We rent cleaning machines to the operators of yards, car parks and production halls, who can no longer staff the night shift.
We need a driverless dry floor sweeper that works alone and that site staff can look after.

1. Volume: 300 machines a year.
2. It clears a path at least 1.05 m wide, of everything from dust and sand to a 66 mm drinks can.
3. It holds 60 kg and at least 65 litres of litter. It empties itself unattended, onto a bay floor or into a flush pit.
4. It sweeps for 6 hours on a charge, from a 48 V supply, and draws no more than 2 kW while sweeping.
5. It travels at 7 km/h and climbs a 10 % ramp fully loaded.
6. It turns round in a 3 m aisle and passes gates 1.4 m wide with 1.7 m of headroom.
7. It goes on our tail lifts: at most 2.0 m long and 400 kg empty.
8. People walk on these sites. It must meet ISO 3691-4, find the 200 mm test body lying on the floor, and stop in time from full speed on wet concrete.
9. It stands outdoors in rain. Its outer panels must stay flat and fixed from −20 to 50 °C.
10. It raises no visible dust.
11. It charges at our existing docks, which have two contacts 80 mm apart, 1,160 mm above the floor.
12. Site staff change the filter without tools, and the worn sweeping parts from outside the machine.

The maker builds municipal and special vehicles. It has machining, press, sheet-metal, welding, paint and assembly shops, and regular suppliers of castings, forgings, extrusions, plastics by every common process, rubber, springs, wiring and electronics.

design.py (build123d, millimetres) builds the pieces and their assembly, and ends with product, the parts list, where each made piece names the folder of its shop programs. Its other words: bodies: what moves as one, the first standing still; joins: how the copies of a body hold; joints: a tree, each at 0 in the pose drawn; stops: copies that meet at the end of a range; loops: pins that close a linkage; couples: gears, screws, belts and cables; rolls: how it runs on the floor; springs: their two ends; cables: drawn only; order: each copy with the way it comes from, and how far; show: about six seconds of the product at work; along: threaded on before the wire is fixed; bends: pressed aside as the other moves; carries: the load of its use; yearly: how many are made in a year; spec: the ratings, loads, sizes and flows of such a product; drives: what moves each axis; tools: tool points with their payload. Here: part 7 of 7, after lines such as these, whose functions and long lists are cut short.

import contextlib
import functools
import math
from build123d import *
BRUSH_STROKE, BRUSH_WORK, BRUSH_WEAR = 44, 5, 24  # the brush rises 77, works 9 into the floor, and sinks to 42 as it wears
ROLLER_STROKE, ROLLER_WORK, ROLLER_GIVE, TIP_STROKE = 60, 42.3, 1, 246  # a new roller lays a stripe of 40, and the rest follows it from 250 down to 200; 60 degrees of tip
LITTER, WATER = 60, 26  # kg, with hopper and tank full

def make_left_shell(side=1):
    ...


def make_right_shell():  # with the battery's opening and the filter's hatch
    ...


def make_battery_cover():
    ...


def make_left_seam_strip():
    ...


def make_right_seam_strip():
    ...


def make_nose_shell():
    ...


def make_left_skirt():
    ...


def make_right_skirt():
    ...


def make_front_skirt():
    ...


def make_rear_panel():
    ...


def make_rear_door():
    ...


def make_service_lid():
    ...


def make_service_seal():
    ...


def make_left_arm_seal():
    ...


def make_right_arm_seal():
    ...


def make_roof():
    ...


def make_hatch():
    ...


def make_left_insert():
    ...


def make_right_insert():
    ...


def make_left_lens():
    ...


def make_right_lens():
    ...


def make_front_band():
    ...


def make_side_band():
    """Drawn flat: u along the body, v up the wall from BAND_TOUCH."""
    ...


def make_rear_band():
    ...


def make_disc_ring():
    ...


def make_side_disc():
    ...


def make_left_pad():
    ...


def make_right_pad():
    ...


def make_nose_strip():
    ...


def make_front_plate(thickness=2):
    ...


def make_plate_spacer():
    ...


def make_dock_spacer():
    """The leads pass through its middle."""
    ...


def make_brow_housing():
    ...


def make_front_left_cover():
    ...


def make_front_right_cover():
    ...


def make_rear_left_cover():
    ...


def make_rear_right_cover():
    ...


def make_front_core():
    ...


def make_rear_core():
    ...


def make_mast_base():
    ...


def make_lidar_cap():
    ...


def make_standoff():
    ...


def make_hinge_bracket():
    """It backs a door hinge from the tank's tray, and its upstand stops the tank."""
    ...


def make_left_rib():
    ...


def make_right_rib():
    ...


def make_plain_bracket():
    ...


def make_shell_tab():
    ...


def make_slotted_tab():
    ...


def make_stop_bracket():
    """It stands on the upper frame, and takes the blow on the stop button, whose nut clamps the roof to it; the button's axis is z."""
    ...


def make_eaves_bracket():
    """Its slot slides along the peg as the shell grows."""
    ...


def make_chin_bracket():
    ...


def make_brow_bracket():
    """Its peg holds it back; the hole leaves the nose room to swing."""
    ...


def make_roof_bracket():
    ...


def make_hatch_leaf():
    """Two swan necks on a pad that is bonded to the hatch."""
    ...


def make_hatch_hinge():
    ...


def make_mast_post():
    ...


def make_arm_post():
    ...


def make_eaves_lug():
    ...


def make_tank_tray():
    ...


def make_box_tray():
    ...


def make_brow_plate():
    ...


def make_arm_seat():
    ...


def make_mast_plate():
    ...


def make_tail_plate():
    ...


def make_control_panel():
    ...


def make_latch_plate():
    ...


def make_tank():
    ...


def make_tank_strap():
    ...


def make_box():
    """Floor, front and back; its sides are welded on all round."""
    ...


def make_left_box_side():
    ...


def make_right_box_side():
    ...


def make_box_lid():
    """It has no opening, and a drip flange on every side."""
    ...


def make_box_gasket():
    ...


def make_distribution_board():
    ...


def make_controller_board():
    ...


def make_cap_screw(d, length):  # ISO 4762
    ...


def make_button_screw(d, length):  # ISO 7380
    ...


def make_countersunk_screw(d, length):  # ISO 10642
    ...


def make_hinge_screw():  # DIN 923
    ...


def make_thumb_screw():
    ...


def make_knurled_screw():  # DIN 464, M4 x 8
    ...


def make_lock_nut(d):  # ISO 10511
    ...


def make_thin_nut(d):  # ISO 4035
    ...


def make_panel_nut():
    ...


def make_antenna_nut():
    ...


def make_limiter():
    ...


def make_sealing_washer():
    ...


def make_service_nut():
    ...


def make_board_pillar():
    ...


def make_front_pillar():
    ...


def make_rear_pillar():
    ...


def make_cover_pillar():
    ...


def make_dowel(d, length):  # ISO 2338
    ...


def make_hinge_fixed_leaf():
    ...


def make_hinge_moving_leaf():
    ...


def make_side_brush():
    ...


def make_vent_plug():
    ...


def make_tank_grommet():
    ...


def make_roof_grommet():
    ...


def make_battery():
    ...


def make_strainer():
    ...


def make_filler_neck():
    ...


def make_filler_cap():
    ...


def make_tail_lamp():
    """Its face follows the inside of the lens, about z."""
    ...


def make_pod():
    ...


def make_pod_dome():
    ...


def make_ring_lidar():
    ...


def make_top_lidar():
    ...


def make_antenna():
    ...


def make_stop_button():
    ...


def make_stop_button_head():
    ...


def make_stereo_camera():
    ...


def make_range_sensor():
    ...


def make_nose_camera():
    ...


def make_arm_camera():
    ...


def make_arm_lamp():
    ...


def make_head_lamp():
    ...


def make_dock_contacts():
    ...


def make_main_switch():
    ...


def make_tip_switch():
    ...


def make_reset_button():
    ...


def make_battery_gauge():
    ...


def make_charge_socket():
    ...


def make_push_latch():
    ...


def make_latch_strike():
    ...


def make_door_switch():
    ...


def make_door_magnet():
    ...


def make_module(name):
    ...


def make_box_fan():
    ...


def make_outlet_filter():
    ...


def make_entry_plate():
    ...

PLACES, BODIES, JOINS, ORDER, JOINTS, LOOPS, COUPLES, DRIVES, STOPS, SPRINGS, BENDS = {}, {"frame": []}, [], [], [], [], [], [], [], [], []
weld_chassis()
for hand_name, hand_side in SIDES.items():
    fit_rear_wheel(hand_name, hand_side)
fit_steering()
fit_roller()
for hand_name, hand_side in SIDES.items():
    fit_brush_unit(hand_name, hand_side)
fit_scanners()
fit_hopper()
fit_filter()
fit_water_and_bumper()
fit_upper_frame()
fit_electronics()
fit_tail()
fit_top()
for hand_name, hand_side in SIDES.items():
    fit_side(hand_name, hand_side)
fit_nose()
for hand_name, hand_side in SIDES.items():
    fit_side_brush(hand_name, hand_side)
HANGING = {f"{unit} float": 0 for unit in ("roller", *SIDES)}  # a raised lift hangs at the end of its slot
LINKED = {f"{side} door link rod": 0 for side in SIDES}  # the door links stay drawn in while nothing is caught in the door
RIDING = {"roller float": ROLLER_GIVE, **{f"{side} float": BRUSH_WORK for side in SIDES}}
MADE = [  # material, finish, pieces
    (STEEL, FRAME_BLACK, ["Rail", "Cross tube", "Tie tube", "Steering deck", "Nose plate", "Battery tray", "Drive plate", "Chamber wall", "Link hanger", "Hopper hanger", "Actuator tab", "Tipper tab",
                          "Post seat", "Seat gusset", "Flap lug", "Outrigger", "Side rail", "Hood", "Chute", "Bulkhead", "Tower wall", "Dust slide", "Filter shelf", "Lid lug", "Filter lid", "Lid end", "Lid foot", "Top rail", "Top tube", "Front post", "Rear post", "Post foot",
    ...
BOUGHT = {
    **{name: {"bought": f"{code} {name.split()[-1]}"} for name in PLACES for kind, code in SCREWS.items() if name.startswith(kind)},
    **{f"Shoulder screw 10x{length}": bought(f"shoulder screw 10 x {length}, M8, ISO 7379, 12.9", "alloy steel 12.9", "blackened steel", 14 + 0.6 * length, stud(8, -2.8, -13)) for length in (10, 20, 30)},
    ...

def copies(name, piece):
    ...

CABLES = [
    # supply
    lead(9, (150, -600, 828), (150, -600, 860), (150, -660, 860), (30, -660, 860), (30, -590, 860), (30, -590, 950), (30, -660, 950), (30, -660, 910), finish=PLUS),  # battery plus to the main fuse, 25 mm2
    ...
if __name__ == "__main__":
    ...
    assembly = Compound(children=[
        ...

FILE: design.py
        *copies("Thin nut M6", make_thin_nut(6)),  # Thin nut M6
        *copies("Arm post", make_arm_post()),  # Arm post
        *copies("Arm seat", make_arm_seat()),  # Arm seat
        *copies("Dowel 6x12", make_dowel(6, 12)),  # Dowel 6x12
        *copies("Mast post", make_mast_post()),  # Mast post
        *copies("Mast plate", make_mast_plate()),  # Mast plate
        *copies("Brow plate", make_brow_plate()),  # Brow plate
        *copies("Dowel 6x40", make_dowel(6, 40)),  # Dowel 6x40
        *copies("Stop bracket", make_stop_bracket()),  # Stop bracket
        *copies("Tail plate", make_tail_plate()),  # Tail plate
        *copies("Tank tray", make_tank_tray()),  # Tank tray
        *copies("Box tray", make_box_tray()),  # Box tray
        *copies("Control panel", make_control_panel()),  # Control panel
        *copies("Latch plate", make_latch_plate()),  # Latch plate
        *copies("Eaves lug", make_eaves_lug()),  # Eaves lug
        *copies("Lock nut M10", make_lock_nut(10)),  # Lock nut M10
        *copies("Battery", make_battery()),  # Battery
        *copies("Cap screw M6x10", make_cap_screw(6, 10)),  # Cap screw M6x10
        *copies("Standoff", make_standoff()),  # Standoff
        *copies("Main switch", make_main_switch()),  # Main switch
        *copies("Panel nut", make_panel_nut()),  # Panel nut
        *copies("Reset button", make_reset_button()),  # Reset button
        *copies("Battery gauge", make_battery_gauge()),  # Battery gauge
        *copies("Charge socket", make_charge_socket()),  # Charge socket
        *copies("Tip switch", make_tip_switch()),  # Tip switch
        *copies("Push latch", make_push_latch()),  # Push latch
        *copies("Door switch", make_door_switch()),  # Door switch
        *copies("Cap screw M4x20", make_cap_screw(4, 20)),  # Cap screw M4x20
        *copies("Tank", make_tank()),  # Tank
        *copies("Strainer", make_strainer()),  # Strainer
        *copies("Tank grommet", make_tank_grommet()),  # Tank grommet
        *copies("Tank strap", make_tank_strap()),  # Tank strap
        *copies("Box", make_box()),  # Box
        *copies("Left box side", make_left_box_side()),  # Left box side
        *copies("Right box side", make_right_box_side()),  # Right box side
        *copies("Button screw M6x8", make_button_screw(6, 8)),  # Button screw M6x8
        *copies("Servo driver", make_module("Servo driver")),  # Servo driver
        *copies("Fuse block", make_module("Fuse block")),  # Fuse block
        *copies("Contactor", make_module("Contactor")),  # Contactor
        *copies("Precharge relay", make_module("Precharge relay")),  # Precharge relay
        *copies("Safety relay", make_module("Safety relay")),  # Safety relay
        *copies("Converter 24 V", make_module("Converter 24 V")),  # Converter 24 V
        *copies("Branch fuses", make_module("Branch fuses")),  # Branch fuses
        *copies("Converter 12 V", make_module("Converter 12 V")),  # Converter 12 V
        *copies("Brush driver", make_module("Brush driver")),  # Brush driver
        *copies("Actuator driver", make_module("Actuator driver")),  # Actuator driver
        *copies("Fan driver", make_module("Fan driver")),  # Fan driver
        *copies("Computer", make_module("Computer")),  # Computer
        *copies("Ethernet switch", make_module("Ethernet switch")),  # Ethernet switch
        *copies("Router", make_module("Router")),  # Router
        *copies("Satellite receiver", make_module("Satellite receiver")),  # Satellite receiver
        *copies("Cap screw M3x6", make_cap_screw(3, 6)),  # Cap screw M3x6
        *copies("Board pillar", make_board_pillar()),  # Board pillar
        *copies("Distribution board", make_distribution_board()),  # Distribution board
        *copies("Controller board", make_controller_board()),  # Controller board
        *copies("Entry plate", make_entry_plate()),  # Entry plate
        *copies("Cap screw M4x16", make_cap_screw(4, 16)),  # Cap screw M4x16
        *copies("Lock nut M4", make_lock_nut(4)),  # Lock nut M4
        *copies("Outlet filter", make_outlet_filter()),  # Outlet filter
        *copies("Dowel 4x16", make_dowel(4, 16)),  # Dowel 4x16
        *copies("Box fan", make_box_fan()),  # Box fan
        *copies("Cap screw M4x35", make_cap_screw(4, 35)),  # Cap screw M4x35
        *copies("Box lid", make_box_lid()),  # Box lid
        *copies("Box gasket", make_box_gasket()),  # Box gasket
        *copies("Knurled screw", make_knurled_screw()),  # Knurled screw
        *copies("Rear panel", make_rear_panel()),  # Rear panel
        *copies("Plain bracket", make_plain_bracket()),  # Plain bracket
        *copies("Dock spacer", make_dock_spacer()),  # Dock spacer
        *copies("Dock contacts", make_dock_contacts()),  # Dock contacts
        *copies("Cap screw M6x45", make_cap_screw(6, 45)),  # Cap screw M6x45

        *copies("Stop button", make_stop_button()),  # Stop button
        *copies("Stop button head", make_stop_button_head()),  # Stop button head
        *copies("Rear door", make_rear_door()),  # Rear door
        *copies("Door magnet", make_door_magnet()),  # Door magnet
        *copies("Hinge bracket", make_hinge_bracket()),  # Hinge bracket
        *copies("Left rib", make_left_rib()),  # Left rib
        *copies("Hinge fixed leaf", make_hinge_fixed_leaf()),  # Hinge fixed leaf
        *copies("Hinge moving leaf", make_hinge_moving_leaf()),  # Hinge moving leaf
        *copies("Right rib", make_right_rib()),  # Right rib
        *copies("Countersunk screw M6x25", make_countersunk_screw(6, 25)),  # Countersunk screw M6x25
        *copies("Cap screw M6x8", make_cap_screw(6, 8)),  # Cap screw M6x8
        *copies("Rear core", make_rear_core()),  # Rear core
        *copies("Pod", make_pod()),  # Pod
        *copies("Pod dome", make_pod_dome()),  # Pod dome
        *copies("Cap screw M4x12", make_cap_screw(4, 12)),  # Cap screw M4x12
        *copies("Cap screw M6x12", make_cap_screw(6, 12)),  # Cap screw M6x12
        *copies("Roof", make_roof()),  # Roof
        *copies("Antenna", make_antenna()),  # Antenna
        *copies("Roof grommet", make_roof_grommet()),  # Roof grommet
        *copies("Service nut", make_service_nut()),  # Service nut
        *copies("Antenna nut", make_antenna_nut()),  # Antenna nut
        *copies("Mast base", make_mast_base()),  # Mast base
        *copies("Roof bracket", make_roof_bracket()),  # Roof bracket
        *copies("Front band", make_front_band()),  # Front band
        *copies("Brow housing", make_brow_housing()),  # Brow housing
        *copies("Stereo camera", make_stereo_camera()),  # Stereo camera
        *copies("Side band", make_side_band()),  # Side band
        *copies("Left arm seal", make_left_arm_seal()),  # Left arm seal
        *copies("Right arm seal", make_right_arm_seal()),  # Right arm seal
        *copies("Button screw M6x16", make_button_screw(6, 16)),  # Button screw M6x16
        *copies("Service lid", make_service_lid()),  # Service lid
        *copies("Service seal", make_service_seal()),  # Service seal
        *copies("Sealing washer", make_sealing_washer()),  # Sealing washer
        *copies("Filler neck", make_filler_neck()),  # Filler neck
        *copies("Filler cap", make_filler_cap()),  # Filler cap
        *copies("Front core", make_front_core()),  # Front core
        *copies("Cover pillar", make_cover_pillar()),  # Cover pillar
        *copies("Rear band", make_rear_band()),  # Rear band
        *copies("Front left cover", make_front_left_cover()),  # Front left cover
        *copies("Front pillar", make_front_pillar()),  # Front pillar
        *copies("Arm lamp", make_arm_lamp()),  # Arm lamp
        *copies("Button screw M5x20", make_button_screw(5, 20)),  # Button screw M5x20
        *copies("Front right cover", make_front_right_cover()),  # Front right cover
        *copies("Rear left cover", make_rear_left_cover()),  # Rear left cover
        *copies("Rear pillar", make_rear_pillar()),  # Rear pillar
        *copies("Arm camera", make_arm_camera()),  # Arm camera
        *copies("Rear right cover", make_rear_right_cover()),  # Rear right cover
        *copies("Limiter", make_limiter()),  # Limiter
        *copies("Ring lidar", make_ring_lidar()),  # Ring lidar
        *copies("Lidar cap", make_lidar_cap()),  # Lidar cap
        *copies("Top lidar", make_top_lidar()),  # Top lidar
        *copies("Cap screw M6x140", make_cap_screw(6, 140)),  # Cap screw M6x140
        *copies("Left shell", make_left_shell()),  # Left shell
        *copies("Left insert", make_left_insert()),  # Left insert
        *copies("Left lens", make_left_lens()),  # Left lens
        *copies("Vent plug", make_vent_plug()),  # Vent plug
        *copies("Range sensor", make_range_sensor()),  # Range sensor
        *copies("Tail lamp", make_tail_lamp()),  # Tail lamp
        *copies("Left seam strip", make_left_seam_strip()),  # Left seam strip
        *copies("Slotted tab", make_slotted_tab()),  # Slotted tab
        *copies("Shell tab", make_shell_tab()),  # Shell tab
        *copies("Eaves bracket", make_eaves_bracket()),  # Eaves bracket
        *copies("Hatch hinge", make_hatch_hinge()),  # Hatch hinge
        *copies("Hatch leaf", make_hatch_leaf()),  # Hatch leaf
        *copies("Hinge screw", make_hinge_screw()),  # Hinge screw
        *copies("Thin nut M4", make_thin_nut(4)),  # Thin nut M4
        *copies("Hatch", make_hatch()),  # Hatch
        *copies("Latch strike", make_latch_strike()),  # Latch strike
        *copies("Button screw M5x8", make_button_screw(5, 8)),  # Button screw M5x8
        *copies("Left skirt", make_left_skirt()),  # Left skirt
        *copies("Disc ring", make_disc_ring()),  # Disc ring
        *copies("Side disc", make_side_disc()),  # Side disc
        *copies("Right shell", make_right_shell()),  # Right shell
        *copies("Right insert", make_right_insert()),  # Right insert
        *copies("Right lens", make_right_lens()),  # Right lens
        *copies("Right seam strip", make_right_seam_strip()),  # Right seam strip
        *copies("Right skirt", make_right_skirt()),  # Right skirt
        *copies("Battery cover", make_battery_cover()),  # Battery cover
        *copies("Front skirt", make_front_skirt()),  # Front skirt
        *copies("Head lamp", make_head_lamp()),  # Head lamp
        *copies("Plate spacer", make_plate_spacer()),  # Plate spacer
        *copies("Front plate", make_front_plate()),  # Front plate
        *copies("Button screw M4x20", make_button_screw(4, 20)),  # Button screw M4x20
        *copies("Button screw M4x12", make_button_screw(4, 12)),  # Button screw M4x12
        *copies("Left pad", make_left_pad()),  # Left pad
        *copies("Right pad", make_right_pad()),  # Right pad
        *copies("Nose strip", make_nose_strip()),  # Nose strip
        *copies("Nose shell", make_nose_shell()),  # Nose shell
        *copies("Nose camera", make_nose_camera()),  # Nose camera
        *copies("Chin bracket", make_chin_bracket()),  # Chin bracket
        *copies("Brow bracket", make_brow_bracket()),  # Brow bracket
        *copies("Cap screw M6x35", make_cap_screw(6, 35)),  # Cap screw M6x35
        *copies("Side brush", make_side_brush()),  # Side brush
        *copies("Thumb screw", make_thumb_screw()),  # Thumb screw
    ])

product = {
    "name": "Autonomous industrial floor sweeper",
    "yearly": 300,
    "pieces": {**{name: {"folder": name.lower().replace(" ", "_"), "material": material, "finish": finish} for material, finish, names in MADE for name in names}, **BOUGHT},
    "bodies": BODIES,
    "joins": JOINS,
    "joints": JOINTS,
    "stops": STOPS,
    "loops": LOOPS,
    "couples": COUPLES,
    "drives": DRIVES,
    "springs": SPRINGS,
    "bends": BENDS,
    "rolls": {"along": [0, -1, 0], "wheels": [["left wheel", "Rear tyre-1"], ["right wheel", "Rear tyre-2"], ["front wheel", "Front tyre-1"]]},
    "tools": [{"on": "Hopper floor-1", "at": [0, 30, 340], "payload_kg": LITTER}],
    "carries": [{"on": ["Hopper floor-1"], "newtons": 10 * LITTER}, {"on": ["Tank-1"], "newtons": 10 * WATER}],
    "cables": CABLES,
    "order": ORDER,
    "show": [
        {"move": {**RIDING, "roller actuator rod": ROLLER_WORK, "left actuator rod": BRUSH_WORK, "right actuator rod": BRUSH_WORK, "left brush": 360, "right brush": 360, "roller": 720, "fan": 1440}, "seconds": 1, "steady": True},
        {"move": {"roll": 900, "left brush": 1440, "right brush": 1440, "roller": 2880, "fan": 5760}, "seconds": 2, "steady": True},
        {"move": {**HANGING, "roller actuator rod": 0, "left actuator rod": -BRUSH_STROKE, "right actuator rod": -BRUSH_STROKE, "steering": 90}, "seconds": 1},
        {"move": {**LINKED, "steering": 0, "left tipper rod": TIP_STROKE, "hopper flap": 55}, "seconds": 1.5},
        {"move": {"roll": 1300}, "seconds": 0.7},
    ],
    "spec": {"grams": 320000, "volts": 48, "watts": 2000, "run_hours": 6},
}
